**Background**

Owners of 8 to 10 kVA online UPSs need to split the output among several servers with locking plugs. Each load needs its own protection. The UPS has an opening for this in its rear panel. We need an output distribution module that closes the opening and can be replaced without taking the UPS apart.

**Goals**

- Four NEMA L5-20R and four L6-20R outlets to NEMA WD 6. Their plugs are up to 45 mm across and turned by hand.
- Every outlet protected at 20 A. One trip may drop two loads at most.
- Each 208 V load can be switched off by hand at the module. A cord leaning on a control with 50 N must not work or break it.
- Replaced by one person with a screwdriver, with the UPS output off.
- Works cost of 190 dollars at most, with tooling written off over two years.

**Constraints**

- Volume: 3,000 a year.
- Opening: 183 mm wide and 132 mm high, in a 1.5 mm steel panel. Two tapped M4 holes are 171 mm apart, 7 mm above its top edge. No other holes may be added.
- Room, from the panel's front: 45 mm forward for its rigid body, 105 mm rearward before any cable turns. The module may cover 210 mm of the panel's width.
- Mass, complete: declared at 3 kg, never above 3.7 kg.
- Supply: two lines, neutral and earth, 120/208 V, up to 63 A and 9 kVA, from a four-pole connector inside the UPS with contacts on a 16 mm square.
- Any cord or cable leaving the module withstands a 156 N pull.
- Indoors, 0 to 40 °C, with no forced air. A 12 mm finger reaches nothing live (IP20).
- The maker is a sheet-metal and plastics shop with a cord line. It has no gauges for standard socket faces, and one fitter builds each module with hand tools.

# The design

## What the opening and the loads demand

At 208 V, 9,000 VA is 9,000 / 208 = 43 A, but the supply may carry 63 A, so I size the input for 63 A. The mechanical cases are a 156 N pull on any one cord or on the input cable, and 50 N against a control.

The opening is the hard limit. Everything deeper than the front shell must fit within 183 x 132 mm, and the panel offers screws only above it.

## Getting eight outlets and six breakers into one opening

| Question | Option | Result |
|---|---|---|
| Where the outlets sit | On the face | Two rows of four 45 mm plugs take 180 x 90 mm. The 42 mm left can't take a 50.8 x 38.2 mm breaker upright, and four lying down need 203 mm. Rejected |
| | On short cords | Each needs only a 26 mm bushing. Chosen |
| 120 V protection | Four breakers | Two more to buy, wire and find room for. Rejected on cost |
| | Two, each feeding a pair | One trip drops two loads, as allowed. Chosen |
| Where the face sits | Flush with the panel | Cover and gland reach 85 + 32 = 117 mm back, over the 105 allowed. Rejected |
| | 25 mm forward | They reach 92 mm back. Chosen |
| Rear cover | 1.5 mm steel | 88 cm³ weighs 0.69 kg and brings the module to 3.8 kg. Rejected |
| | 1.5 mm aluminium | 0.24 kg, with bending strength of the same order. Chosen |

Four two-pole handle breakers serve the 208 V cords, one each. Two push-to-reset breakers serve the 120 V cords, one pair on each line. Four cords leave in a column at the left and four in a row between the handle breakers.

## Holding on with two screws and an edge

The tray is 188 mm wide and 133 mm high, with a 12 mm flange at the top for the M4 screws. Flanges of that width at the sides would make it 212 mm, over the limit, so the side walls simply stand on the panel.

Two hooks, 15 mm wide, reach 4 mm down behind the opening's lower edge. The worst pull is on the lowest left cord, outboard of the left hook. By levers, that hook takes about 156 x 0.85 x 1.14 = 151 N. With that force at the lip's tip, the bending stress at its root is 151 x 4.75 / (15 x 1.5² / 6) = 128 MPa, and direct tension adds 7. DC01 steel yields at 140 MPa or more. In 1.2 mm sheet the same sum gives about 200 MPa, so the tray is 1.5 mm.

To remove the module, the fitter takes out the two screws and tips it forward about the hooks. A square-topped cover would sweep a radius of about 140 mm, more than the 132 mm opening. Sloping its top by 20° brings this down to about 131 mm.

## Feeding 63 A to fourteen branch wires

The input cable has four 6 AWG cores of 13.3 mm², so 63 A is 4.7 A/mm². The plug's 8 x 2.4 mm contacts run at 3.3 A/mm².

Inside, L1, L2 and neutral each end on a copper comb with six quick-connect tabs. L1 and L2 each feed five wires and neutral four, so one comb serves all three. Eight earth wires need a comb of their own, on an M6 stud welded to the tray. The supply's earth lug has its own nut beneath, so removing the comb doesn't disturb it.

Depth follows from the wiring. The breakers end 43.5 mm behind the face and their terminals at 65.5. The wires cross at up to 80 mm, and the cover's inside is at 83.5.

## Keeping pulls away from the terminals

Each cord is held by a snap-in bushing in the tray. Its earth core is routed with the most slack, so it is strained last if the cord slips.

The input cable is clamped by an M32 gland in the cover. Two 75 mm steel pillars, 85 mm apart beside the gland, tie the cover to studs on the tray. The pull therefore bypasses the plastic terminal block that shares those studs. The pillars also earth the cover through toothed washers.

## Locking connectors without socket gauges

The shop can't gauge NEMA faces, so the keyed inserts are bought with their contacts. Their outsides are alike, so one pair of moulds serves L5 and L6. A first PVC shot pots the crimps. A second forms the grip, locks into the insert's flats and fuses to the cord.

## Guarding the handles and buttons against a leaning cord

Each handle swings 40° sideways inside a closed guard. Its lever reaches 12 mm out at mid-swing and less at both ends. Side walls of that height with open ends would let a cord lying along the channel touch it. So end walls close the channel and the rim stands 15 mm high, which keeps a taut cord 15 - 12 = 3 mm off. A 15.5 mm channel would be narrow for a large finger, so it is 20 mm wide. With 50 N at the rim, the 24.5 mm of wall root beyond the handle's window bends at 50 x 14 / (24.5 x 2.5² / 6) = 27 MPa on average; 2 mm walls would reach 43. The guard shares two of the breaker's screws.

A tripped reset button stands 9.5 mm out, where a leaning cord might close it. A fixed ring 12 mm high keeps the cord 12 - 9.5 = 2.5 mm off, and its 20 mm bore lets a fingertip in. The breaker's nut clamps the ring. It is a hexagon, since a round nut couldn't be gripped inside.

## Pieces and how they are made

| Piece, yearly number | Material | Process | What it asks of the shape |
|---|---|---|---|
| Tray, 3,000 | DC01 steel, 1.5 mm | Laser, brake, studs welded, powder coat | One bend radius, relieved corners |
| Rear cover, 3,000 | 5052-H32 aluminium, 1.5 mm | Laser, brake, standoffs pressed in | Relieved corners |
| Handle guard, 12,000 | PC-ABS V0 | Two-plate mould | Side walls of 2.5 mm at the root, 1° draft or more |
| Button guard, 6,000 | PC-ABS V0 | Two-plate mould | Wall of 2 mm at the root, 1° draft |
| Pre-mould, 24,000 | PVC | Moulded over the crimps | Grooves against sinks |
| Connector skin, 24,000 | PVC | Moulded over insert, pre-mould and cord | Mould splits along the axis; shuts off on the insert's head |
| Terminal block, 3,000 | PBT-GF30 V0 | Two-plate mould | Draft, cored cells |
| Bus comb, 9,000 | Tinned copper, 0.8 mm | Progressive die | One form for three poles |
| Earth comb, 3,000 | Tinned copper, 0.8 mm | Laser, folded over a mandrel | Flat blank, no die |

Bought: breakers, connector inserts, bushings, cord and cable, gland, lugs, terminals, input plug, pillars, studs and screws.

## Building it from the tray backwards

1. Weld the studs and coat the tray.
2. Fit the terminal block, nuts, pillars, bus combs and input lugs.
3. Crimp and mould the cords, then snap them into the tray.
4. Fit the button breakers with their guard rings, then the handle breakers with their guards.
5. Fit the earth comb and push on the terminals.
6. Slide the cover along the input cable, screw it on and tighten the gland.
7. Fit the input plug and test continuity, earth bond and insulation.

## Check against the brief

- **Outlets:** met, four of each, with bought faces to NEMA WD 6. Hanging on cords, they leave room for 45 mm plugs and a hand.
- **Protection:** met, 20 A throughout; one trip drops two loads at most. Each 120 V pair shares its 20 A, and its button only resets.
- **Switching by hand:** to be tested. Each 208 V load has its own handle in a 20 mm channel. A finger has 18 mm beside the lever to switch off, but only 13 mm to switch on again, which is tight for a large one.
- **50 N on a control:** to be tested. A taut cord rests on the guards' rims, 3 mm clear of a handle and 2.5 mm clear of a tripped reset button, and the handle guard's wall root works out at about 27 MPa on average. A thin or slack cord might still be pressed down into a handle's channel, which is 50 mm long. Trials with cords and a large finger must confirm the sizes of both guards before release.
- **Replacement:** two screws and the input plug, but not yet shown at the worst tolerances. The cover clears the opening by only about 1 mm when tipped. The tolerances of opening and folds must be added up, and the cover's top lowered if they exceed that.
- **Opening and holes:** met; the cover is 179 mm wide and 121 mm high where it passes through the 183 x 132 mm opening; holes 171 mm apart, none added.
- **Width covered:** met, 190.4 mm over the side screws' heads, of 210 allowed.
- **Room:** met, 40 mm forward of 45 allowed, and 92 mm rearward of 105.
- **Mass:** 2.4 kg of pieces plus about 0.95 kg of cords and wires is 3.35 kg. The 3.7 kg limit is met; the declared 3 kg is missed. Question to the buyer, to be settled before release: may the mass of a weighed module, about 3.4 kg, be declared instead?
- **Supply:** to be tested for heating at 63 A. The plug's four contacts stand on the 16 mm square and are rated 75 A. Cable and plug carry 4.7 A/mm² or less, but at 40 °C a 6 AWG core needs 90 °C insulation for that current, so the input cable is bought with it.
- **156 N pulls:** to be tested. The hook's margin is thin, and the cover's back will flex. At 135 MPa of 140, the hooks must be widened first; 20 mm would bring them to about 101 MPa. The bending of the cover's back round the gland has still to be worked out.
- **0 to 40 °C without a fan:** to be tested. I estimate a loss of 25 W, and air leaves only by a 1.4 to 4.5 mm gap round the cover. The thermal button breakers trip at a lower current when warm, so their maker's derating must be checked at the temperature measured. If they can't carry their load, the cover needs vents.
- **Finger safety:** to be tested with the probe. The gap round the cover is 4.5 mm at most.
- **Cost:** not costed. Shared breakers, common connector moulds, one comb for three poles and a laser-cut earth comb serve it. Parts, labour and tooling spread over 6,000 modules must be priced against the 190 dollars before release.
- **Maker's limits:** met, with bought socket faces and assembly by hand tools. The inserts' outside sizes must be confirmed before the connector moulds are cut.

design.py (build123d, millimetres) builds the pieces and their assembly, and ends with product, the parts list, where each made piece names the folder of its shop programs. Its other words: bodies: what moves as one, the first standing still; joins: how the copies of a body hold; joints: a tree, each at 0 in the pose drawn; holds_by: the pair that keeps a setting, or hand, or load; cables: drawn only; order: each copy with the way it comes from, and how far; show: about six seconds of the product at work; stands: false if it is held, hung or bolted down; mounted: what a wall, door or bench holds; part_of: the larger machine; yearly: how many are made in a year; spec: the ratings, loads, sizes and flows of such a product; tools: tool points with their payload.

FILE: design.py
"""Output distribution module for a UPS: four L5-20R and four L6-20R cords behind 20 A breakers."""
from math import atan2, degrees, radians, tan

from build123d import *


# Tray. Places on its face are (u, v), right and up from the middle; depths run back from the face.
tray_w, tray_h, tray_d, tray_t, corner_gap = 188, 133, 25, 1.5, 0.5
tray_z, flange_h, flange_chamfer = 72.5, 12, 5
mount_d, mount_u, mount_v = 4.5, 85.5, (tray_h + flange_h) / 2  # for the UPS's two M4 screws
hook_w, hook_u, hook_drop, hook_gap, hook_chamfer = 15, 60, 4, 2.2, 1.5  # tabs that hook behind the UPS's 1.5 panel
m3_clear, m4_clear, m6_clear = 3.6, 4.8, 6.6
draft, root_r = 1, 0.4  # of the mouldings

# Two-pole breakers: 19.1 pole pitch, M3 inserts 42.2 apart, one handle on the lower pole
pole_pitch, insert_span = 19.1, 42.2
breaker_us, breaker_v = (1.5, 61.5), 39
breakers = [(u, v) for u in breaker_us for v in (breaker_v, -breaker_v)]
handles = [(u, v - pole_pitch / 2) for u, v in breakers]
guard_screws = [(u + side * insert_span / 2, v) for u, v in handles for side in (-1, 1)]
face_screws = [(u, v + pole_pitch) for u, v in guard_screws]
case_l, case_d, case_tab_u, case_thread_l = 50.8, 42, 17, 5
window_l, window_w = 29.5, 14
pivot_u, pivot_depth, drum_r, drum_w = -2.5, 8, 13, 12
lever_l, lever_w, lever_t, lever_lean = 20, 8, 5.5, 20
guard_l, guard_w, guard_h, guard_t, guard_wall, guard_slope, guard_r = 54, 25, 15, 2, 2.5, 88, 1  # its end walls are guard_t thick, to clear the washers

# Push-button breakers: M10 x 1 collar with a flat
button_u, button_v = -38.5, 44
buttons = [(button_u, button_v), (button_u, -button_v)]
collar_d, collar_flat, collar_out, button_nut_af, button_nut_h = 10, 4.3, 4.5, 14, 2.5
collar_hole_d, collar_hole_flat = collar_d + 0.4, collar_flat + 0.2
button_d, button_out = 5.5, 6.5
button_guard_d, button_guard_h = 24, 12  # stands higher than a tripped button
button_case, button_l, button_trip, button_tab_pitch = (24, 14, 26), 14, 3, 12
piggy_offset, piggy_z = 6.4, 2  # the spare tab of a piggyback terminal, for the second cord

# Cords of three 12 AWG cores, in strain-relief bushings for a 22.2 x 19.6 double-D hole
column_u, column_pitch, row_v, pair_us, pair_pitch = -77, 31.5, 2, (-7.5, 60.5), 26
outlets = [(column_u, column_pitch * (1.5 - k)) for k in range(4)] + [(u + side * pair_pitch / 2, row_v) for u in pair_us for side in (-1, 1)]
cord_d, bush_d, bush_flats, bush_out = 16, 26, 23.5, 4
bush_hole_d, bush_hole_flats, bush_in, bush_neck, barb, pinch = 22.2, 19.6, 11, 1.9, 0.5, 0.3  # its neck takes the sheet with its coat
wire_d, wire_r, jacket_in = 3.5, 2.6, 13

# Combs of 6.35 x 0.8 quick-connect tabs, wide enough for a 16 mm2 lug between their rows of terminals
tab_w, tab_t, tab_l, tab_chamfer, tab_hole, tab_hole_down = 6.35, 0.8, 8, 0.9, 1.7, 4
comb_w, comb_h, bus_comb, earth_comb = 17, 8.5, (3, 10.5), (4, 9.7)  # tabs a side, and their pitch
terminal_w, terminal_t, terminal_l, wire_entry = 9.3, 6, 22, 6
lug_w, lug_t, lug_offset, lug_h, barrel_d, barrel_bore = 12, 1.5, 11.7, 20, 8.4, 5.8
washer_t, m4_washer_t, m6_washer_t, m4_nut_h, m6_nut_h = 0.5, 0.8, 0.7, 3.2, 5.2

# Terminal block for L1, N and L2, on two M4 weld studs
block_u, cell_pitch, block_h, block_wall, block_floor, boss_d, boss_h = -48.5, 23.5, 18, 1.6, 2, 14, 11
insert_d, insert_l, insert_head_d, insert_head_t = 8, 8, 9.5, 1.3  # the head takes the screw's clamp, so that no plastic does
ear_u, ear_v, ear_w, ear_t, ear_hole, block_stud_l, bead_t = -10.5, 42.5, 13, 3, 5.5, 16, 0.4

# M6 earth stud: a toothed washer that bites the tray, the supply's lug under a nut of its own, then the comb under a second nut
earth_u, earth_stud_l, bite_t, earth_slot_w = 26.5, 20, 0.8, barrel_d + 1

# Rear cover: two pillars beside the gland take the lead's pull into the tray, and two screws hold its right wall; warm air leaves by the gap round it
# Its top slopes, so that it swings about the hooks through an opening 132 high, and its left wall splays clear of the cords' cores
cover_t, cover_h, cover_left, cover_rim, cover_splay, cover_slope, cover_drop = 1.5, 121, -78, 14, 10, 20, 10
pillar_af, pillar_l, pillar_thread_l, standoff_d, standoff_l, side_screw_v, side_screw_depth = 7, 75, 12, 4.2, 4, 45, 20
cover_back = tray_t + ear_t + m4_washer_t + m4_nut_h + pillar_l + cover_t
cover_d, cover_mid, cover_top = cover_back - cover_rim, cover_t / 2, (cover_h - cover_t) / 2
cover_right = tray_w / 2 - tray_t - standoff_l + cover_mid
left_wall = [(cover_left, cover_mid), (cover_left - (cover_d - cover_mid) * tan(radians(cover_splay)), cover_d)]  # middle lines, from the back to the rim
right_wall, bottom_wall = [[(x, cover_mid), (x, cover_d)] for x in (cover_right, -cover_top)]
top_wall = [(cover_top - cover_drop, cover_mid), (cover_top, cover_mid + cover_drop / tan(radians(cover_slope))), (cover_top, cover_d)]
cover_relief, cover_lap = 1.5 * cover_t, cover_mid + corner_gap

# Input lead: a jacketed cable of four 6 AWG cores in an M32 x 1.5 gland. With the gland's cap loosened, the cover slides back along it
lead_d, lead_core_d, earth_lead_depth, earth_lead_bend = 21, 6.4, 54.5, 20
gland_d, gland_af, gland_hex_h, gland_out, gland_in, gland_nut_af, gland_nut_h, gland_hole = 32, 36, 6, 32, 10, 41, 7, 32.5
plug_pitch, plug_l, plug_at, plug_heading, fan_l = 16, 48, (90, 290), -60, 40

# Locking connector: face on z = 0, cord toward +z
body_d, body_l, dome_z, neck_d, neck_end_d = 40, 75, 40, 22.5, 21
rib_r, rib_pitch, rib_groups = 0.7, 4, (7, 22)
ribs = [first + k * rib_pitch for first in rib_groups for k in range(3)]
# Its core is a stock insert for moulded cords. The skin begins behind its head, at the first rib, so that the moulds hold it and no melt reaches its face
head_l, core_d, core_l, flat_l, flat_depth = 6, 34, 30, 14, 1.5
slot_r, slot_w, key_w, key_l, poles = 11.1, 2.2, 1.8, 2.4, (0, 120, 240)
keying = {"L5": [(-38, 8), (92, 144), (214, 254)], "L6": [(-38, 8), (98, 138), (208, 258)]}
# Three curved spring contacts are fast in it by their roots, each in a closed pocket, and their crimp barrels stand out behind
face_t, pocket_r, pocket_w, pocket_from, pocket_arc, pocket_l = 3, 10.7, 6.6, -40, 72, 23
contact_z, contact_t, contact_arc, crimp_d, crimp_bore, crimp_l = 27.5, 0.8, 28, 4.2, 2.6, 10
leaf_line = [(2.5, contact_z), (0.9, 8), (2, 4)]  # out from the slot's middle: root, throat and mouth
# A first shot, the pre-mould, pots the crimps and the cores and fuses to the jacket's end; the skin fills its grooves, so that neither is a lump
jacket_z, premould_r, pot_d, hub_r, groove_w, groove_zs = 50, 16, 6.4, 7, 3.5, (34.5, 40.5, 46.5)
crimp_lean, pair_lean = [degrees(atan2(share * (slot_r - wire_r), jacket_z - contact_z)) for share in (1, 0.5)]
crimp = Pos(slot_r, 0, contact_z) * Rot(Y=-crimp_lean)

lay = [((-247, -126), 5, 188, 79, (-95, -75, 76), 106),
       ((-278, -74), -9, 188, 90, (-137, -111, 0), 27),
       ((-291, -19), -19, 188, 59, (-118, -116, 19), 38),
       ((-254, 56), -47, 188, 69, (-127, -110, 14), 19),
       ((-194, -170), 21, 198, 78, (-55, -122, 1), 20),
       ((-154, -208), 26, 218, 88, (-24, -140, 4), 19),
       ((268, -126), 179, 198, 73, (118, -96, 32), 70),
       ((285, -44), 205, 198, 18, (82, -92, 83), 93)]

UP, DOWN = (Align.CENTER, Align.CENTER, Align.MIN), (Align.CENTER, Align.CENTER, Align.MAX)
STANDING, HANGING = (Align.CENTER, Align.MIN), (Align.CENTER, Align.MAX)
FRONT, BACK = Vector(0, -1, 0), Vector(0, 1, 0)


# Places
def front(u, v, out=0):
    """On the face, looking forward."""
    return Pos(u, -out, tray_z + v) * Rot(X=90)


def rear(u, v, depth, turn=0):
    """Behind the face, looking back."""
    return Pos(u, depth, tray_z + v) * Rot(X=-90) * Rot(Z=turn)


def tab_places(tabs, pitch):
    return [pitch * (k - (tabs - 1) / 2) for k in range(tabs)]


def comb_tabs(place, comb):
    return [place * Pos(x, side * (comb_w - tab_t) / 2, comb_h) for side in (-1, 1) for x in tab_places(*comb)]


wall_holes = [Pos(tray_w / 2, v, -side_screw_depth) * Rot(Y=90) for v in (side_screw_v, -side_screw_v)]
cover_place, side_screws = front(0, 0, -cover_back), [front(0, 0) * hole for hole in wall_holes]
standoffs = [screw * Pos(Z=-tray_t - standoff_l) for screw in side_screws]
guard_seats, face_seats = [front(u, v, guard_t) for u, v in guard_screws], [front(u, v) for u, v in face_screws]
pivots = [front(u + pivot_u, v, -pivot_depth) for u, v in handles]
ears = [(block_u + ear_u, v) for v in (ear_v, -ear_v)]
block_studs, cover_screws = [[rear(u, v, depth) for u, v in ears] for depth in (tray_t, cover_back)]
block_nuts, gland = [place * Pos(Z=ear_t + m4_washer_t) for place in block_studs], rear(block_u, 0, cover_back)
buses, earth = [rear(block_u, v, tray_t + boss_h) for v in (cell_pitch, 0, -cell_pitch)], rear(earth_u, 0, tray_t, -90)
lugs = [place * Pos(Z=tab_t) for place in buses] + [earth * Pos(Z=bite_t)]
earth_bar = lugs[3] * Pos(Z=lug_t + m6_washer_t + m6_nut_h)
toothed_seats = [place * Pos(Z=lug_t) for place in lugs] + [earth_bar * Pos(Z=tab_t)]
connectors = [Pos(*at, body_d / 2 + rib_r) * Rot(Z=heading) * Rot(Y=90) * Rot(Z=roll) for at, heading, roll, *_ in lay]
contacts = [[place * Rot(Z=angle) for angle in poles] for place in connectors]
plug = Pos(*plug_at, plug_pitch) * Rot(Z=plug_heading) * Rot(X=-90)
plug_poles = [(1, -1, 6), (-1, -1, 6), (-1, 1, 6), (1, 1, 8)]  # L1, N, L2 and earth, which stands foremost
plug_contacts = [plug * Pos(x * plug_pitch / 2, y * plug_pitch / 2, z) for x, y, z in plug_poles]

# The tabs: on the four combs, on the handle breakers (two poles each), on the button breakers and on their piggyback terminals
L1, N, L2 = [comb_tabs(place, bus_comb) for place in buses]
PE = comb_tabs(earth_bar, earth_comb)
LINE, LOAD = [[rear(u + side * case_tab_u, v + k * pole_pitch / 2, tray_t + case_d) for u, v in breakers for k in (1, -1)] for side in (1, -1)]
IN, OUT = [[rear(u + side * button_tab_pitch / 2, v, tray_t + button_case[2], -90) for u, v in buttons] for side in (1, -1)]
PIGGY = [tab * Pos(0, -piggy_offset, piggy_z) for tab in OUT]

# Wiring list: colour, tabs, the depth at which the wire runs across, and the degrees by which it bows; the UPS's breaker protects the lead and the combs
feeds = [("black", L1[1], LINE[0], 80, -5), ("red", L2[5], LINE[1], 77, -5),
         ("black", L1[4], LINE[2], 72.5, 0), ("red", L2[1], LINE[3], 72.5, 10),
         ("black", L1[2], LINE[4], 72.5, 0), ("red", L2[4], LINE[5], 80, 30),
         ("black", L1[5], LINE[6], 72.5, -30), ("red", L2[3], LINE[7], 78.5, 20),
         ("black", L1[0], IN[0], 56.5, 0), ("red", L2[2], IN[1], 63, -15)]
# In each cord the earth core has the most slack, so that it takes the strain last if the cord slips in its bushing
tails = [[("black", PIGGY[0], 58.5, -40), ("white", N[0], 50, 0), ("green", PE[3], 62.5, -25)],  # the four 120 V cords, two on each button breaker
         [("green", PE[2], 55.5, -25), ("white", N[1], 50, 20), ("black", OUT[0], 63, 0)],
         [("green", PE[5], 54, 25), ("black", OUT[1], 58.5, -20), ("white", N[4], 52, -25)],
         [("white", N[3], 50, 0), ("black", PIGGY[1], 59.5, 35), ("green", PE[1], 66.5, 40)],
         [("red", LOAD[1], 78, 0), ("green", PE[0], 49.5, 65), ("black", LOAD[0], 76.5, -15)],  # the four 208 V cords, one on each handle breaker
         [("green", PE[6], 63, 0), ("red", LOAD[3], 76.5, 0), ("black", LOAD[2], 77.5, 5)],
         [("black", LOAD[4], 77.5, 0), ("green", PE[4], 65, 0), ("red", LOAD[5], 74, 0)],
         [("red", LOAD[7], 79, 0), ("black", LOAD[6], 76.5, 0), ("green", PE[7], 65, 0)]]
pole_colours = 4 * [("green", "white", "black")] + 4 * [("green", "red", "black")]
wired_tabs = [tab for _, *ends, _, _ in feeds for tab in ends] + [tab for cores in tails for _, tab, *_ in cores if tab not in OUT]


# Shared shapes
def strip(points, t):
    """Section of sheet t thick along a middle line, bent to an inner radius of t."""
    with BuildSketch() as section:
        with BuildLine():
            FilletPolyline(points, radius=1.5 * t)
        trace(line_width=t)
    return section.sketch


def double_d(d, flats):
    with BuildSketch() as outline:
        Circle(d / 2)
        Rectangle(flats, d, mode=Mode.INTERSECT)
    return outline.sketch


def single_d(d, flat):
    with BuildSketch() as outline:
        Circle(d / 2)
        split(bisect_by=Plane.YZ.offset(flat), keep=Keep.BOTTOM)
    return outline.sketch


def pan(width, height, depth, t):
    """A face on z = 0 with four walls folded to -z; top and bottom lap the sides, and the corners are relieved."""
    with BuildPart() as folded:
        for plane, span, length, lap in ((Plane.YZ, height, width, 0), (Plane.XZ, width, height, t + corner_gap)):
            wall = (span - t) / 2
            with BuildSketch(plane):
                add(strip([(-wall, -depth), (-wall, -t / 2), (wall, -t / 2), (wall, -depth)], t))
            extrude(amount=length / 2 - 2 * t, both=True)
            with BuildSketch(plane), Locations((-wall, -2 * t), (wall, -2 * t)):
                Rectangle(t, depth - 2 * t, align=HANGING)
            extrude(amount=length / 2 - lap, both=True)
    return folded.part


def slots(kind):
    """The three curved slots of a connector's face, with the key of the earth blade."""
    with BuildSketch() as face:
        with BuildLine():
            for start, end in keying[kind]:
                CenterArc((0, 0), slot_r, start, end - start)
        trace(line_width=slot_w)
        with PolarLocations(slot_r, 1, keying[kind][0][0]):
            Rectangle(key_l + slot_w / 2, key_w, align=(Align.MAX, Align.MIN))
    return face.sketch


def core_body(play=0):
    """The outside of a connector's core. Three flats set it square in the first mould, and lock the skin to it against pull and twist."""
    with BuildPart() as body:
        Cylinder(body_d / 2 + play, head_l, align=UP)
        Cylinder(core_d / 2 + play, core_l, align=UP)
        with Locations((0, 0, (head_l + core_l) / 2)), PolarLocations(core_d / 2, 3, 60):
            Box(2 * flat_depth, core_d, flat_l, mode=Mode.SUBTRACT)
    return body.part


def cord_end():
    """What the two shots are moulded round behind the core: crimps, cores and jacket."""
    with BuildPart() as end:
        with PolarLocations(0, 3), Locations(crimp):
            Cylinder(crimp_d / 2, crimp_l, align=UP)
            Cylinder(wire_d / 2, jacket_z - contact_z + wire_d, align=UP)
        with Locations((0, 0, jacket_z)):
            Cylinder(cord_d / 2, body_l - jacket_z + 20, align=UP)
    return end.part


def premould_body():
    with BuildPart() as body:
        with BuildSketch(Plane.XZ):
            Rectangle(premould_r, dome_z, align=Align.MIN)
            with Locations((0, dome_z)):
                Circle(premould_r)
            split(bisect_by=Plane.YZ)
        revolve(axis=Axis.Z)
        with BuildSketch(Plane.XZ):  # grooves, crossed by a web that holds two of the cores
            with Locations([(0, z) for z in groove_zs]):
                Rectangle(body_d, groove_w)
            with Locations((-slot_r / 2, contact_z)):
                Rectangle(pot_d, body_l, rotation=-pair_lean, mode=Mode.SUBTRACT)
        extrude(amount=premould_r + 1, both=True, taper=-draft, mode=Mode.SUBTRACT)
        with Locations(crimp):  # a sleeve round the third, and a hub where they meet
            Cylinder(pot_d / 2, jacket_z - contact_z, align=UP)
        with Locations((0, 0, groove_zs[-1])):
            Cylinder(hub_r, groove_w + 2)
        split(bisect_by=Plane.XY.offset(core_l))
    return body.part


def folded(plane, walls, across, neighbours, lap):
    """The cover's back with two opposite walls, which end lap short of the other two; the corners are relieved."""
    low, high = [[(x + side * lap, z) for x, z in wall] for side, wall in zip((1, -1), neighbours)]
    start, end = neighbours[0][0][0] + cover_relief, neighbours[1][0][0] - cover_relief
    with BuildPart() as sheet:
        with BuildSketch(plane):
            add(strip(walls[0][::-1] + walls[1], cover_t))
        extrude(amount=tray_w, both=True)
        with BuildSketch(across):
            Polygon(low[::-1] + high, align=None)
            Rectangle(2 * tray_w, 4 * cover_t, mode=Mode.SUBTRACT)
            with Locations((start, 0)):
                Rectangle(end - start, 2 * cover_t, align=Align.MIN)
        extrude(amount=tray_w, both=True, mode=Mode.INTERSECT)
    return sheet.part


def comb_length(tabs, pitch):
    return tabs * pitch


# Made pieces
def make_tray():
    wall, flange_z, hook_z = (tray_h - tray_t) / 2, tray_t / 2 - tray_d, -tray_d - hook_gap - tray_t / 2
    with BuildPart() as tray:
        add(pan(tray_w, tray_h, tray_d, tray_t))
        with Locations((0, wall, -tray_d)):  # the top wall turns up into the flange
            Box(tray_w, tray_t, 2 * tray_t, align=UP, mode=Mode.SUBTRACT)
        with BuildSketch(Plane.YZ):
            add(strip([(wall, -tray_d / 2), (wall, flange_z), (tray_h / 2 + flange_h, flange_z)], tray_t))
        extrude(amount=tray_w / 2, both=True)
        chamfer(tray.edges().filter_by(Axis.Z).group_by(Axis.Y)[-1], flange_chamfer)
        with BuildSketch(Plane.YZ.offset(-hook_u), Plane.YZ.offset(hook_u)):  # hooks
            add(strip([(-wall, -tray_d / 2), (-wall, hook_z), (-tray_h / 2 - hook_drop, hook_z)], tray_t))
        extrude(amount=hook_w / 2, both=True)
        chamfer(tray.edges().filter_by(Axis.Z).group_by(Axis.Y)[0], hook_chamfer)
        with BuildSketch():
            with Locations(outlets):
                add(double_d(bush_hole_d, bush_hole_flats))
            with Locations(buttons):
                add(single_d(collar_hole_d, collar_hole_flat))
            with Locations(handles):
                Rectangle(window_l, window_w)
            with Locations(guard_screws + face_screws):
                Circle(m3_clear / 2)
            with Locations((-mount_u, mount_v), (mount_u, mount_v)):
                Circle(mount_d / 2)
        extrude(amount=-tray_d, mode=Mode.SUBTRACT)
        with Locations(wall_holes):  # for the cover's screws
            Hole(m3_clear / 2, tray_t)
    return tray.part


def make_rear_cover():
    ends, sides = (bottom_wall, top_wall), (left_wall, right_wall)
    with BuildPart() as cover:
        add(folded(Plane.YZ, ends, Plane.XZ, sides, 0))
        add(folded(Plane.XZ, sides, Plane.YZ, ends, cover_lap))
        with Locations((block_u, 0)):
            Hole(gland_hole / 2, cover_t)
        with Locations(ears):
            Hole(m4_clear / 2, cover_t)
        with Locations([cover_place.inverse() * place for place in standoffs]):
            Hole(standoff_d / 2, cover_t)
    return cover.part


def make_handle_guard():
    with BuildPart() as guard:
        with BuildSketch():
            Rectangle(guard_l, guard_w)
        extrude(amount=guard_h, taper=draft)
        with BuildSketch(Plane.XZ) as side:
            Trapezoid(guard_l, guard_h, guard_slope, align=STANDING)
            fillet(side.vertices().group_by(Axis.Y)[-1], guard_r)
        extrude(amount=guard_w, both=True, mode=Mode.INTERSECT)
        with BuildSketch(Plane.XY.offset(guard_t)):
            Rectangle(guard_l - 2 * guard_t, guard_w - 2 * guard_wall)
        extrude(amount=guard_h, taper=-draft, mode=Mode.SUBTRACT)
        fillet(guard.edges().filter_by(Axis.X).filter_by_position(Axis.Z, guard_t / 2, 2 * guard_t), root_r)
        Box(window_l, window_w, guard_t, align=UP, mode=Mode.SUBTRACT)
        with GridLocations(insert_span, 0, 2, 1):
            Hole(m3_clear / 2)
    return guard.part


def make_button_guard():
    bore, r, lean = collar_hole_d / 2, button_guard_d / 2, button_guard_h * tan(radians(draft))
    with BuildPart() as guard:
        with BuildSketch(Plane.XZ) as side:  # a floor under the nut, and a wall round the button
            Polygon((bore, 0), (r, 0), (r - lean, button_guard_h), (r - guard_t + lean, button_guard_h), (r - guard_t, guard_t), (bore, guard_t), align=None)
            fillet(side.vertices().group_by(Axis.Y)[-1], root_r)
        revolve(axis=Axis.Z)
    return guard.part


def make_premould():
    with BuildPart() as premould:
        add(premould_body())
        add(cord_end(), mode=Mode.SUBTRACT)
    return premould.part


def make_skin():
    with BuildPart() as skin:
        with BuildSketch(Plane.XZ):
            with Locations((0, head_l)):
                Rectangle(body_d / 2, dome_z - head_l, align=Align.MIN)
            with Locations((0, dome_z)):
                Circle(body_d / 2)
            Polygon((0, dome_z), (neck_d / 2, dome_z), (neck_d / 2, dome_z + body_d / 2), (neck_end_d / 2, body_l), (0, body_l), align=None)
            with Locations([(body_d / 2, z) for z in ribs]):
                Circle(rib_r)
            split(bisect_by=Plane.YZ)
        revolve(axis=Axis.Z)
        for inside in (core_body(), premould_body(), cord_end()):
            add(inside, mode=Mode.SUBTRACT)
    return skin.part

def make_comb(tabs, pitch):
    side, top = (comb_w - tab_t) / 2, comb_h + tab_l
    with BuildPart() as comb:
        with BuildSketch(Plane.YZ):
            add(strip([(-side, top), (-side, tab_t / 2), (side, tab_t / 2), (side, top)], tab_t))
        extrude(amount=comb_length(tabs, pitch) / 2, both=True)
        with BuildSketch(Plane.XZ) as teeth:
            Rectangle(comb_length(tabs, pitch), comb_h, align=STANDING)
            with GridLocations(pitch, 0, tabs, 1):
                Rectangle(tab_w, top, align=STANDING)
            chamfer(teeth.vertices().group_by(Axis.Y)[-1], tab_chamfer)
            with Locations((0, top - tab_hole_down)), GridLocations(pitch, 0, tabs, 1):
                Circle(tab_hole / 2, mode=Mode.SUBTRACT)
        extrude(amount=comb_w, both=True, mode=Mode.INTERSECT)
        Hole(m6_clear / 2)
    return comb.part


def make_bus_comb():
    return make_comb(*bus_comb)


def make_earth_comb():
    with BuildPart() as comb:
        add(make_comb(*earth_comb))
        with BuildSketch(), Locations((earth_slot_w / 2 - lug_offset, 0)):  # the supply lug's barrel stands in this slot, and keeps the comb from turning
            Rectangle(comb_length(*earth_comb), earth_slot_w, align=(Align.MAX, Align.CENTER))
        extrude(amount=tab_t, mode=Mode.SUBTRACT)
    return comb.part

def make_terminal_block():
    cell_l, rim = comb_length(*bus_comb) + 0.4, block_wall + 0.2
    with BuildPart() as block:
        with BuildSketch():
            RectangleRounded(cell_l + 2 * rim, 3 * cell_pitch - block_wall + 2 * rim, 2)
        extrude(amount=block_h, taper=draft / 2)
        with BuildSketch(Plane.XY.offset(block_floor)), GridLocations(0, cell_pitch, 1, 3):  # cells for L1, N and L2
            RectangleRounded(cell_l, cell_pitch - block_wall, block_wall / 2)
        extrude(amount=block_h, taper=-draft / 2, mode=Mode.SUBTRACT)
        fillet(block.edges().group_by(Axis.Z)[1], root_r)
        with BuildSketch(Plane.XY.offset(block_floor)), GridLocations(0, cell_pitch, 1, 3):  # a boss under each comb, and ribs under its tabs
            Circle(boss_d / 2)
            Rectangle(cell_l + block_wall, block_wall)
            with GridLocations(2 * bus_comb[1], 0, 2, 1):
                Rectangle(block_wall, cell_pitch)
        extrude(amount=boss_h - block_floor, taper=draft)
        with Locations((0, 0, boss_h)), GridLocations(0, cell_pitch, 1, 3):
            Hole(insert_head_d / 2, insert_head_t)
        with BuildSketch(Plane.XY.offset(boss_h)), GridLocations(0, cell_pitch, 1, 3):
            Circle(insert_d / 2)
        extrude(amount=block_floor - boss_h, taper=draft / 2, mode=Mode.SUBTRACT)
        with BuildSketch(), Locations((ear_u, 0)):  # ears
            SlotCenterToCenter(2 * ear_v, ear_w, rotation=90)
            Rectangle(ear_w, 3 * cell_pitch, mode=Mode.SUBTRACT)
        extrude(amount=ear_t)
        with Locations((ear_u, ear_v), (ear_u, -ear_v)):
            Hole(ear_hole / 2)
    return block.part


# Bought parts
def make_breaker():
    with BuildPart() as case:
        Box(case_l, 2 * pole_pitch, case_d, align=DOWN)
        with Locations((pivot_u, -pole_pitch / 2, tray_t - pivot_depth)):
            Cylinder(drum_r + 0.2, drum_w + 0.4, rotation=(90, 0, 0), mode=Mode.SUBTRACT)
        with GridLocations(insert_span, pole_pitch, 2, 2):
            Hole(3 / 2, case_thread_l)
        with Locations((0, 0, -case_d)), GridLocations(2 * case_tab_u, pole_pitch, 2, 2):
            Box(tab_w, tab_t, tab_l, align=DOWN)
    return case.part


def make_breaker_handle():
    with BuildPart() as handle:
        Cylinder(drum_r, drum_w, rotation=(90, 0, 0))
        Box(lever_t, lever_w, lever_l, align=UP)
        fillet(handle.edges().filter_by(Axis.Y).group_by(Axis.Z)[-1], 1.5)
    return handle.part


def make_button_breaker():
    with BuildPart() as case:
        Box(*button_case, align=DOWN)
        extrude(single_d(collar_d, collar_flat), amount=tray_t + collar_out, dir=(0, 0, 1))
        with Locations((0, 0, tray_t + button_out)):
            Hole(button_d / 2 + 0.1, button_l)
        with Locations((0, 0, -button_case[2])), GridLocations(button_tab_pitch, 0, 2, 1):
            Box(tab_t, tab_w, tab_l, align=DOWN)
    return case.part


def make_reset_button():
    with BuildPart() as button:
        Cylinder(button_d / 2, button_l, align=DOWN)
        fillet(button.edges().sort_by(Axis.Z)[-1], 0.8)
    return button.part


def make_socket_contact():
    with BuildPart() as contact:
        with BuildSketch(Plane.XZ.rotated((0, 0, -contact_arc / 2))):
            add(strip([(slot_r - x, z) for x, z in leaf_line[::-1]] + [(slot_r + x, z) for x, z in leaf_line], contact_t))
        revolve(axis=Axis.Z, revolution_arc=contact_arc)
        with Locations(crimp * Pos(Z=crimp_l)):
            Cylinder(crimp_d / 2, crimp_l, align=DOWN)
            Hole(crimp_bore / 2, wire_entry)  # for the bare conductor
    return contact.part


def make_core(kind):
    contact = make_socket_contact()
    with BuildPart() as core:
        add(core_body())
        extrude(slots(kind), amount=face_t, dir=(0, 0, 1), mode=Mode.SUBTRACT)
        with BuildSketch(Plane.XY.offset(face_t)):  # pockets
            with BuildLine():
                for angle in poles:
                    CenterArc((0, 0), pocket_r, angle + pocket_from, pocket_arc)
            trace(line_width=pocket_w)
        extrude(amount=pocket_l, dir=(0, 0, 1), mode=Mode.SUBTRACT)
        with PolarLocations(0, 3):
            add(contact, mode=Mode.SUBTRACT)
    return core.part


def make_bushing():
    with BuildPart() as bushing:
        with BuildSketch(Plane.XZ):  # flange, neck in the sheet, and a barb with its lead-in
            r = bush_hole_d / 2
            Polygon((0, -bush_in), (r - 1, -bush_in), (r + barb, -bush_neck), (r - 0.1, -bush_neck), (r - 0.1, 0), (0, 0), align=None)
        revolve(axis=Axis.Z)
        Box(bush_hole_flats - 0.2, bush_d, bush_in, align=DOWN, mode=Mode.INTERSECT)
        extrude(double_d(bush_d, bush_flats), amount=bush_out, dir=(0, 0, 1))
        fillet(bushing.edges().group_by(Axis.Z)[-1], 1.5)
        Hole(cord_d / 2 - pinch)
    return bushing.part


def make_ring(d, bore, t):
    with BuildPart() as ring:
        Cylinder(d / 2, t, align=UP)
        Hole(bore / 2)
    return ring.part


def make_screw(d, length, head_d, head_h):
    with BuildPart() as screw:
        Cylinder(head_d / 2, head_h, align=UP)
        fillet(screw.edges().sort_by(Axis.Z)[-1], head_h / 2)
        Cylinder(d / 2, length, align=DOWN)
        with BuildSketch(Plane.XY.offset(head_h)):
            Rectangle(d, d / 4)
            Rectangle(d / 4, d)
        extrude(amount=-head_h / 2, mode=Mode.SUBTRACT)
    return screw.part


def make_nut(d, flats, height):
    with BuildPart() as nut:
        with BuildSketch():
            RegularPolygon(flats / 2, 6, major_radius=False)
        extrude(amount=height)
        Hole(d / 2)
    return nut.part


def make_pillar():
    with BuildPart() as pillar:
        add(make_nut(4, pillar_af, pillar_l))
        with Locations((0, 0, pillar_thread_l)):
            Cylinder(4 / 2, pillar_l - 2 * pillar_thread_l, align=UP)
    return pillar.part


def make_gland():
    with BuildPart() as body:
        with Locations((0, 0, -gland_in)):
            Cylinder(gland_d / 2, gland_in + gland_out, align=UP)
        fillet(body.edges().sort_by(Axis.Z)[-1], 5)
        with Locations((0, 0, 0), (0, 0, gland_out / 2)):  # the hexagons of body and cap
            add(make_nut(gland_d, gland_af, gland_hex_h))
        Hole(lead_d / 2 - pinch)
    return body.part


def make_insert():  # M6, its knurls melted into the boss
    with BuildPart() as insert:
        Cylinder(insert_head_d / 2, insert_head_t, align=DOWN)
        with BuildSketch():
            Circle(insert_d / 2)
        extrude(amount=-insert_l, taper=draft / 2)
        Hole(6 / 2)
    return insert.part


def make_weld_stud(d, length):
    with BuildPart() as stud:
        Cylinder(d / 2 + 0.5, bead_t, align=UP)
        Cylinder(d / 2, length, align=UP)
    return stud.part


def make_lug():
    with BuildPart() as lug:
        with BuildSketch():
            Circle(lug_w / 2)
            Rectangle(lug_offset, lug_w, align=(Align.MAX, Align.CENTER))
        extrude(amount=lug_t)
        Hole(6.4 / 2)
        with Locations((-lug_offset, 0, lug_h)):
            Cylinder(barrel_d / 2, lug_h, align=DOWN)
            Hole(barrel_bore / 2, wire_entry)
    return lug.part


def make_terminal():
    with BuildPart() as terminal:
        Box(terminal_w, terminal_t, tab_l + 3, align=UP)
        Box(tab_w, tab_t - 0.04, tab_l + 0.5, align=UP, mode=Mode.SUBTRACT)  # sprung jaws
        with Locations((0, 0, terminal_l)):
            Cylinder(terminal_t / 2 - 0.1, terminal_l - tab_l - 3, align=DOWN)
            Hole(wire_d / 2, wire_entry)
    return terminal.part


def make_piggyback():
    with BuildPart() as piggyback:
        add(make_terminal())
        with BuildSketch(Plane.YZ):
            add(strip([(-1, tab_t / 2), (-piggy_offset, tab_t / 2), (-piggy_offset, piggy_z + tab_l)], tab_t))
        extrude(amount=tab_w / 2, both=True)
    return piggyback.part


def make_input_plug():
    with BuildPart() as housing:
        Box(2 * plug_pitch, 2 * plug_pitch, plug_l, align=UP)
        fillet(housing.edges().filter_by(Axis.Z), 2)
        with Locations((plug_pitch / 2, -plug_pitch, plug_l)):  # key
            Box(4, 4, plug_l / 2, align=DOWN)
        with Locations((0, 0, plug_l)), GridLocations(plug_pitch, plug_pitch, 2, 2):
            Hole(4.25)
            Box(11, 9, plug_l / 2 - 2, align=DOWN, mode=Mode.SUBTRACT)
    return housing.part


def make_input_contact():
    with BuildPart() as contact:
        Cylinder(4.25, 18, align=UP)
        Box(8, 2.4, 34, align=UP)
        Hole(barrel_bore / 2, wire_entry)
    return contact.part


# Cords and wires
def on(place, x=0, y=0, z=0):
    return (place * Pos(x, y, z)).position


def way(place):
    return on(place, z=1) - on(place)


def cable(d, colour, *stations):
    return {"d": d, "finish": f"{colour} plastic", "through": [["frame", list(at), list(heading)] for at, heading in stations]}


def run(d, colour, start, end, depth, bow, bend=2 * wire_d):
    """A wire that leaves its terminal rearward, runs across at a depth in a bow, and turns into the other end."""
    a, b = Vector(start.X, depth, start.Z), Vector(end.X, depth, end.Z)
    out, back, last = *[(b - a).normalized().rotate(Axis.Y, turn) for turn in (bow, -bow)], (end - b).normalized()
    return cable(d, colour, (start, BACK), (a - BACK * bend, BACK), (a + out * bend, out), (b - back * bend, back), (b + last * bend, last), (end, last))


def mouth(tab):
    return on(tab, z=terminal_l - wire_entry)


def pigtail(k):
    """One cord: its jacket, its cores in the tray, and its cores in the connector."""
    (u, v), place, out = outlets[k], connectors[k], way(connectors[k])
    lead_out, guide, lead_in = lay[k][3:]
    path = Bezier(on(front(u, v, bush_out)), on(front(u, v, bush_out + lead_out)), guide, on(place, z=body_l + lead_in), on(place, z=body_l))
    yield cable(cord_d, "#464644", (on(rear(u, v, jacket_in)), FRONT), *[(path @ (i / 8), path % (i / 8)) for i in range(9)], (on(place, z=jacket_z), -out))
    for angle, (colour, tab, depth, bow) in zip(poles, tails[k]):
        yield run(wire_d, colour, on(rear(u, v, jacket_in, angle), wire_r), mouth(tab), depth, bow)
    for colour, contact in zip(pole_colours[k], contacts[k]):
        barrel = contact * crimp
        yield cable(wire_d, colour, (on(contact, wire_r, 0, jacket_z), -way(barrel)), (on(barrel, z=crimp_l - wire_entry), -way(barrel)))


def input_lead():
    """The cable through the gland, and its four cores to the lugs and to the plug."""
    inner, outer, out = gland * Pos(Z=-gland_in) * Rot(Z=-45), plug * Pos(Z=-fan_l), way(plug)
    yield cable(lead_d, "black", (on(inner), BACK), (on(gland, z=gland_out), BACK), (on(outer), out))
    for colour, lug, contact, (x, y, _) in zip(("black", "white", "red", "green"), lugs, plug_contacts, plug_poles):
        start, core = on(lug, -lug_offset, 0, lug_h - wire_entry), (x * lead_core_d / 2, y * lead_core_d / 2)
        if colour == "green":
            yield run(lead_core_d, colour, start, on(inner, *core), earth_lead_depth, 0, earth_lead_bend)
        else:
            yield cable(lead_core_d, colour, (start, BACK), (on(lug, -lug_offset, 0, lug_h), BACK), (on(inner, *core), BACK))
        yield cable(lead_core_d, colour, (on(outer, *core), out), (on(contact, z=-10), out), (on(contact, z=wire_entry), out))


if __name__ == "__main__":
    guard, breaker, handle = make_handle_guard(), make_breaker(), make_breaker_handle()
    button_breaker, button = make_button_breaker(), make_reset_button()
    button_guard, button_nut = make_button_guard(), make_nut(collar_d, button_nut_af, button_nut_h)
    skin, premould, l5_core, l6_core = make_skin(), make_premould(), make_core("L5"), make_core("L6")
    contact, comb, bushing = make_socket_contact(), make_bus_comb(), make_bushing()
    lug, terminal, piggyback, input_contact = make_lug(), make_terminal(), make_piggyback(), make_input_contact()
    m3x6, m3x8, m4x8, m6x10 = make_screw(3, 6, 5.6, 2.4), make_screw(3, 8, 5.6, 2.4), make_screw(4, 8, 8, 3.1), make_screw(6, 10, 12, 4.6)
    m4_nut, m6_nut, standoff = make_nut(4, 7, m4_nut_h), make_nut(6, 10, m6_nut_h), make_ring(standoff_d, 3, standoff_l)
    stud, insert, pillar = make_weld_stud(4, block_stud_l), make_insert(), make_pillar()
    m3_washer, m4_washer = make_ring(7, 3.2, washer_t), make_ring(9, 4.3, m4_washer_t)
    m4_toothed, m6_toothed = make_ring(8, 4.3, washer_t), make_ring(11, 6.4, m6_washer_t)
    assembly = Compound(children=[
        front(0, 0) * make_tray(),  # Tray-1
        cover_place * make_rear_cover(),  # Rear cover-1
        *[front(u, v) * guard for u, v in handles],  # Handle guard
        *[front(u, v, -tray_t) * breaker for u, v in breakers],  # Breaker
        *[place * Rot(Y=lever_lean) * handle for place in pivots],  # Breaker handle
        *[place * m3_washer for place in guard_seats + face_seats],  # Breaker washer
        *[place * Pos(Z=washer_t) * m3x8 for place in guard_seats],  # Guard screw
        *[place * Pos(Z=washer_t) * m3x6 for place in face_seats],  # Breaker screw
        *[front(u, v, -tray_t) * button_breaker for u, v in buttons],  # Button breaker
        *[front(u, v, button_out) * button for u, v in buttons],  # Reset button
        *[front(u, v) * button_guard for u, v in buttons],  # Button guard
        *[front(u, v, guard_t) * button_nut for u, v in buttons],  # Button nut
        *[front(u, v) * bushing for u, v in outlets],  # Strain relief bushing
        *[place * skin for place in connectors],  # Connector skin
        *[place * premould for place in connectors],  # Pre-mould
        *[place * l5_core for place in connectors[:4]],  # L5 connector core
        *[place * l6_core for place in connectors[4:]],  # L6 connector core
        *[place * contact for three in contacts[:4] for place in three],  # L5 socket contact
        *[place * contact for three in contacts[4:] for place in three],  # L6 socket contact
        *[place * stud for place in block_studs],  # Block stud
        rear(block_u, 0, tray_t) * make_terminal_block(),  # Terminal block-1
        *[place * Pos(Z=ear_t) * m4_washer for place in block_studs],  # Block washer
        *[place * m4_nut for place in block_nuts],  # Block nut
        *[place * Pos(Z=m4_nut_h) * pillar for place in block_nuts],  # Pillar
        *[place * insert for place in buses],  # Insert
        *[place * comb for place in buses],  # Bus comb
        earth * make_weld_stud(6, earth_stud_l),  # Earth stud-1
        earth * make_ring(12.5, 7.4, bite_t),  # Earth washer-1
        earth_bar * make_earth_comb(),  # Earth comb-1
        *[place * lug for place in lugs],  # Cable lug
        *[place * m6_toothed for place in toothed_seats],  # Toothed washer
        *[place * Pos(Z=m6_washer_t) * m6x10 for place in toothed_seats[:3]],  # Terminal screw
        *[place * Pos(Z=m6_washer_t) * m6_nut for place in toothed_seats[3:]],  # Earth nut
        *[place * piggyback for place in OUT],  # Piggyback terminal
        *[place * terminal for place in wired_tabs],  # Push-on terminal
        *[place * standoff for place in standoffs],  # Standoff
        *[place * m3x6 for place in side_screws],  # Side screw
        *[place * m4_toothed for place in cover_screws],  # Bonding washer
        *[place * Pos(Z=washer_t) * m4x8 for place in cover_screws],  # Cover screw
        gland * make_gland(),  # Cable gland-1
        gland * Pos(Z=-cover_t - gland_nut_h) * make_nut(gland_d, gland_nut_af, gland_nut_h),  # Gland nut-1
        plug * make_input_plug(),  # Input plug-1
        *[place * input_contact for place in plug_contacts],  # Input contact
    ])


def each(name, count, first=1):
    return [f"{name}-{k}" for k in range(first, first + count)]


def put(copies, way_in, travel):
    return {"put": copies, "from": list(way_in), "travel": travel}


def thread(male, d, pitch, z0, z1, x=0, y=0):
    return {"male": male, "d": d, "pitch": pitch, "from": [x, y, z0], "to": [x, y, z1]}


def connector_steps(k):
    """The cord is crimped to the insert's barrels, which stand free, and the two shots are moulded over them."""
    steps = [{"put": [cores[k], *sockets[3 * k:3 * k + 3]]}, *[put([shot], way(connectors[k]), 40) for shot in (premoulds[k], skins[k])]]
    return [{"group": f"connector {k + 1}", "steps": steps}, put([f"@connector {k + 1}"], (0, 0, 1), 50)]


def weld_stud(d, pitch, length):
    return {"bought": f"flangeless capacitor-discharge weld stud M{d}x{length}, copper-flashed", "material": "mild steel S235", "finish": "copper",
            "grams": d * d * length / 160, "threads": [thread(True, d, pitch, bead_t, length)]}


def toothed(size, grams):
    return {"bought": f"toothed lock washer DIN 6798 A{size}", "material": "spring steel", "finish": "zinc steel", "grams": grams}


cores, sockets = [each(f"L5 {part}", count) + each(f"L6 {part}", count) for part, count in (("connector core", 4), ("socket contact", 12))]
skins, premoulds, studs = each("Connector skin", 8), each("Pre-mould", 8), each("Block stud", 2) + ["Earth stud-1"]
tab_owners = {"Bus comb-1": L1, "Bus comb-2": N, "Bus comb-3": L2, "Earth comb-1": PE,
              **{f"Button breaker-{k + 1}": [IN[k]] for k in range(2)}, **{f"Piggyback terminal-{k + 1}": [PIGGY[k]] for k in range(2)},
              **{f"Breaker-{k + 1}": LINE[2 * k:2 * k + 2] + LOAD[2 * k:2 * k + 2] for k in range(4)}}
live_parts = [f"{name}-{k}" for name in ("Bus comb", "Cable lug", "Terminal screw", "Input contact") for k in (1, 3)] + [
    name for name, colour in zip(sockets, sum(pole_colours, ())) if colour in ("black", "red")]
handle_breaker = "two-pole hydraulic-magnetic circuit breaker 250 V 20 A"
push_breaker = "push-to-reset thermal circuit breaker 250 V 20 A"
input_plug = "four-pole power connector 600 V 75 A"
core_inserts = {kind: f"NEMA {kind}-20R connector insert for moulded cords, with crimp contacts, {volts} V 20 A, UL recognised" for kind, volts in (("L5", 125), ("L6", 250))}

product = {
    "name": "UPS output distribution module, 4 x L5-20R and 4 x L6-20R",
    "yearly": 3000,
    "pieces": {
        "Tray": {"folder": "tray", "material": "steel DC01", "finish": "#505053 paint"},
        "Rear cover": {"folder": "rear_cover", "material": "aluminium 5052-H32", "finish": "aluminium"},
        "Handle guard": {"folder": "handle_guard", "material": "PC-ABS V0", "finish": "#404042 plastic"},
        "Button guard": {"folder": "button_guard", "material": "PC-ABS V0", "finish": "#404042 plastic"},
        "Connector skin": {"folder": "connector_skin", "material": "PVC", "finish": "#555554 plastic"},
        "Pre-mould": {"folder": "premould", "material": "PVC", "finish": "black plastic"},
        "Terminal block": {"folder": "terminal_block", "material": "PBT-GF30 V0", "finish": "black plastic"},
        "Bus comb": {"folder": "bus_comb", "material": "copper", "finish": "tin"},
        "Earth comb": {"folder": "earth_comb", "material": "copper", "finish": "tin"},
        "Breaker": {"bought": handle_breaker, "material": "PBT-GF30 V0", "finish": "black plastic", "grams": 125,
                    "threads": [thread(False, 3, 0.5, 0, -case_thread_l, i * insert_span / 2, j * pole_pitch / 2) for i in (-1, 1) for j in (-1, 1)]},
        "Breaker handle": {"bought": handle_breaker, "material": "PA6 V0", "finish": "#3a3a3c plastic", "grams": 5},
        "Button breaker": {"bought": push_breaker, "material": "PBT-GF30 V0", "finish": "#333333 plastic", "grams": 18,
                           "threads": [thread(True, collar_d, 1, 0, tray_t + collar_out)]},
        "Reset button": {"bought": push_breaker, "material": "PA6 V0", "finish": "#484848 plastic", "grams": 1},
        "Button nut": {"bought": "hexagon panel nut M10x1, 14 across flats", "material": "mild steel S235", "finish": "zinc steel", "grams": 1.8,
                       "threads": [thread(False, collar_d, 1, 0, button_nut_h)]},
        **{f"{kind} connector core": {"bought": name, "material": "PA6-GF30 V0", "finish": "#555554 plastic", "grams": 30} for kind, name in core_inserts.items()},
        **{f"{kind} socket contact": {"bought": name, "material": "brass C260", "finish": "nickel", "grams": 2.5} for kind, name in core_inserts.items()},
        "Strain relief bushing": {"bought": "snap-in strain relief bushing, cord grip for 16 mm cord", "material": "PA6 V0", "finish": "black plastic", "grams": 4},
        "Guard screw": {"bought": "ISO7045 M3x8"},
        "Breaker screw": {"bought": "ISO7045 M3x6"},
        "Breaker washer": {"bought": "ISO7089 M3"},

        "Side screw": {"bought": "ISO7045 M3x6"},
        "Standoff": {"bought": "STANDOFF M3x4"},
        "Cover screw": {"bought": "ISO7045 M4x8"},
        "Bonding washer": toothed(4.3, 0.2),
        "Pillar": {"bought": f"hexagon spacer M4 x {pillar_l}, female both ends", "material": "free-cutting steel 11SMnPb30", "finish": "zinc steel", "grams": 23,
                   "threads": [thread(False, 4, 0.7, 0, pillar_thread_l), thread(False, 4, 0.7, pillar_l, pillar_l - pillar_thread_l)]},
        "Cable gland": {"bought": "cable gland M32x1.5 with strain relief, for 18 to 25 mm cable", "material": "PA6 V0", "finish": "black plastic", "grams": 25,
                        "threads": [thread(True, gland_d, 1.5, 0, -gland_in)]},
        "Gland nut": {"bought": "gland locknut M32x1.5", "material": "PA6-GF30 V0", "finish": "black plastic", "grams": 6, "threads": [thread(False, gland_d, 1.5, 0, gland_nut_h)]},
        "Block stud": weld_stud(4, 0.7, block_stud_l),
        "Block washer": {"bought": "ISO7089 M4"},
        "Block nut": {"bought": "ISO4032 M4"},  # locked by the pillar
        "Earth stud": weld_stud(6, 1, earth_stud_l),
        "Earth washer": toothed(7.4, 0.5),  # its bore clears the weld's bead
        "Earth nut": {"bought": "ISO4032 M6"},
        "Insert": {"bought": "headed heat-set insert M6, knurled", "material": "brass C360", "finish": "brass", "grams": 1.8, "threads": [thread(False, 6, 1, 0, -insert_l)]},
        "Terminal screw": {"bought": "ISO7045 M6x10"},
        "Toothed washer": toothed(6.4, 0.4),
        "Cable lug": {"bought": "right-angle crimp lug 16 mm2 M6", "material": "copper", "finish": "tin", "grams": 8},
        "Push-on terminal": {"bought": "insulated quick-connect terminal 6.35 x 0.8, 12 AWG, 24 A", "material": "brass C260", "finish": "yellow plastic", "grams": 1.5},

        "Piggyback terminal": {"bought": "insulated piggyback quick-connect terminal 6.35 x 0.8, 12 AWG, 24 A", "material": "brass C260", "finish": "yellow plastic", "grams": 2},
        "Input plug": {"bought": input_plug, "material": "PC V0", "finish": "grey plastic", "grams": 36},
        "Input contact": {"bought": input_plug, "material": "copper", "finish": "silver", "grams": 9},
    },
    "bodies": {"frame": ["Tray-1"], **{f"handle {k}": [f"Breaker handle-{k}"] for k in range(1, 5)}, **{f"button {k}": [f"Reset button-{k}"] for k in (1, 2)}},
    "joins": [
        *[[name, "Tray-1", "weld"] for name in studs],  # capacitor-discharge stud welds, which leave the face unmarked
        *[[name, "Terminal block-1", "press"] for name in each("Insert", 3)],  # pressed in hot, so that the plastic fills the knurls
        *[[name, "Rear cover-1", "press"] for name in each("Standoff", 2)],  # self-clinching
        *[[name, "Tray-1", "snap"] for name in each("Strain relief bushing", 8)],
        *[[outer, inner, "overmould"] for skin, premould, core in zip(skins, premoulds, cores) for outer, inner in ((premould, core), (skin, core), (skin, premould))],
        *[[premoulds[k // 3], name, "overmould"] for k, name in enumerate(sockets)],
        # The terminals grip by sprung jaws, with a dimple in the tab's hole
        *[[f"Piggyback terminal-{k}", f"Button breaker-{k}", "press"] for k in (1, 2)],
        *[[f"Push-on terminal-{k}", owner, "press"] for k, tab in enumerate(wired_tabs, 1) for owner, tabs in tab_owners.items() if tab in tabs],
    ],
    "joints": [  # at 0 all six breakers are on
        *[{"name": f"switch {k}", "type": "hinge", "on": "frame", "moves": f"handle {k}", "at": list(on(place)), "axis": [0, 0, -1], "range": [0, 2 * lever_lean],
           "holds_by": [f"Breaker handle-{k}", f"Breaker-{k}"]} for k, place in enumerate(pivots, 1)],
        *[{"name": f"trip {k}", "type": "slide", "on": "frame", "moves": f"button {k}", "at": list(on(front(u, v))), "axis": list(FRONT), "range": [0, button_trip],
           "holds_by": [f"Reset button-{k}", f"Button breaker-{k}"]} for k, (u, v) in enumerate(buttons, 1)],
    ],
    "cables": [*[wire for k in range(8) for wire in pigtail(k)], *[run(wire_d, colour, mouth(a), mouth(b), *route) for colour, a, b, *route in feeds], *input_lead()],
    "order": [
        {"put": ["Tray-1"]}, put(studs, BACK, 30),
        {"group": "block", "steps": [{"put": ["Terminal block-1"]}, put(each("Insert", 3), BACK, 25)]},
        put(["@block"], BACK, 30), put(each("Block washer", 2), BACK, 30), put(each("Block nut", 2), BACK, 30), put(each("Pillar", 2), BACK, 30),
        put(each("Bus comb", 3) + ["Earth washer-1"], BACK, 30), put(each("Cable lug", 4), BACK, 30), put(each("Toothed washer", 4), BACK, 30),
        put(each("Terminal screw", 3) + ["Earth nut-1"], BACK, 35),
        *[step for k in range(8) for step in connector_steps(k)],
        put(each("Strain relief bushing", 8), FRONT, 20),
        *[put([f"Button breaker-{k}", f"Reset button-{k}"], BACK, 40) for k in (1, 2)], put(each("Button guard", 2), FRONT, 20), put(each("Button nut", 2), FRONT, 15),
        *[put([f"Breaker-{k}", f"Breaker handle-{k}"], BACK, 50) for k in range(1, 5)],
        put(each("Handle guard", 4), FRONT, 20), put(each("Breaker washer", 16), FRONT, 20), put(each("Guard screw", 8) + each("Breaker screw", 8), FRONT, 25),
        put(["Earth comb-1"], BACK, 45), put(["Toothed washer-5"], BACK, 45), put(["Earth nut-2"], BACK, 45),
        put(each("Piggyback terminal", 2), BACK, 50), put(each("Push-on terminal", len(wired_tabs)), BACK, 50),
        {"group": "cover", "steps": [{"put": ["Rear cover-1"]}, put(each("Standoff", 2), (-1, 0, 0), 10), put(["Cable gland-1"], BACK, 15), put(["Gland nut-1"], FRONT, 75)]},
        put(["@cover"], BACK, 75), put(each("Bonding washer", 2), BACK, 5), put(each("Cover screw", 2), BACK, 15), put(each("Side screw", 2), (1, 0, 0), 10),
        put(["Input plug-1"] + each("Input contact", 4), (0, 0, 1), 40),  # the contacts are crimped on the lead, then clicked in from behind
    ],
    "show": [{"move": {f"switch {k}": 2 * lever_lean for k in range(1, 5)}, "seconds": 1},
             *[{"move": {f"switch {k}": 0}, "seconds": 0.6} for k in range(1, 5)],
             {"move": {"trip 1": button_trip, "trip 2": button_trip}, "seconds": 0.6},
             {"move": {"trip 1": 0}, "seconds": 1}, {"move": {"trip 2": 0}, "seconds": 1}],
    "stands": False, "mounted": ["Tray-1"], "part_of": "UPS",
    "spec": {
        "volts": 208, "watts": 9000, "ip": 20,  # the watts pass through to the loads
        "grams": 3000,  # the rated mass; the pieces weigh 2.4 kg, and cords and wires about 0.95 kg
        "mates": [["L5 connector core-1", "NEMA L5-20R"], ["L6 connector core-1", "NEMA L6-20R"], ["Tray-1", f"holes {2 * mount_u:.0f}"]],
        "swap": {"pull": list(FRONT), "grip": "Tray-1", "tools": True},  # it is first tipped forward, or lifted 4, off its hooks
        "amps": {"Bus comb-1": 63, "Bus comb-3": 63, "L5 socket contact-3": 20},
        "live": {name: 120 for name in live_parts},  # to earth; all are dead once the input plug is parted
        "loads": [*[{"on": f"Strain relief bushing-{k}", "newtons": 156, "way": list(FRONT)} for k in (1, 4, 6)],  # a pull on any one cord
                  {"on": "Cable gland-1", "newtons": 156, "way": list(BACK)},
                  {"on": "Handle guard-1", "newtons": 50, "way": [0, 0, 1]},
                  {"on": "Button guard-1", "newtons": 50, "way": [0, 0, 1]}],
    },
}
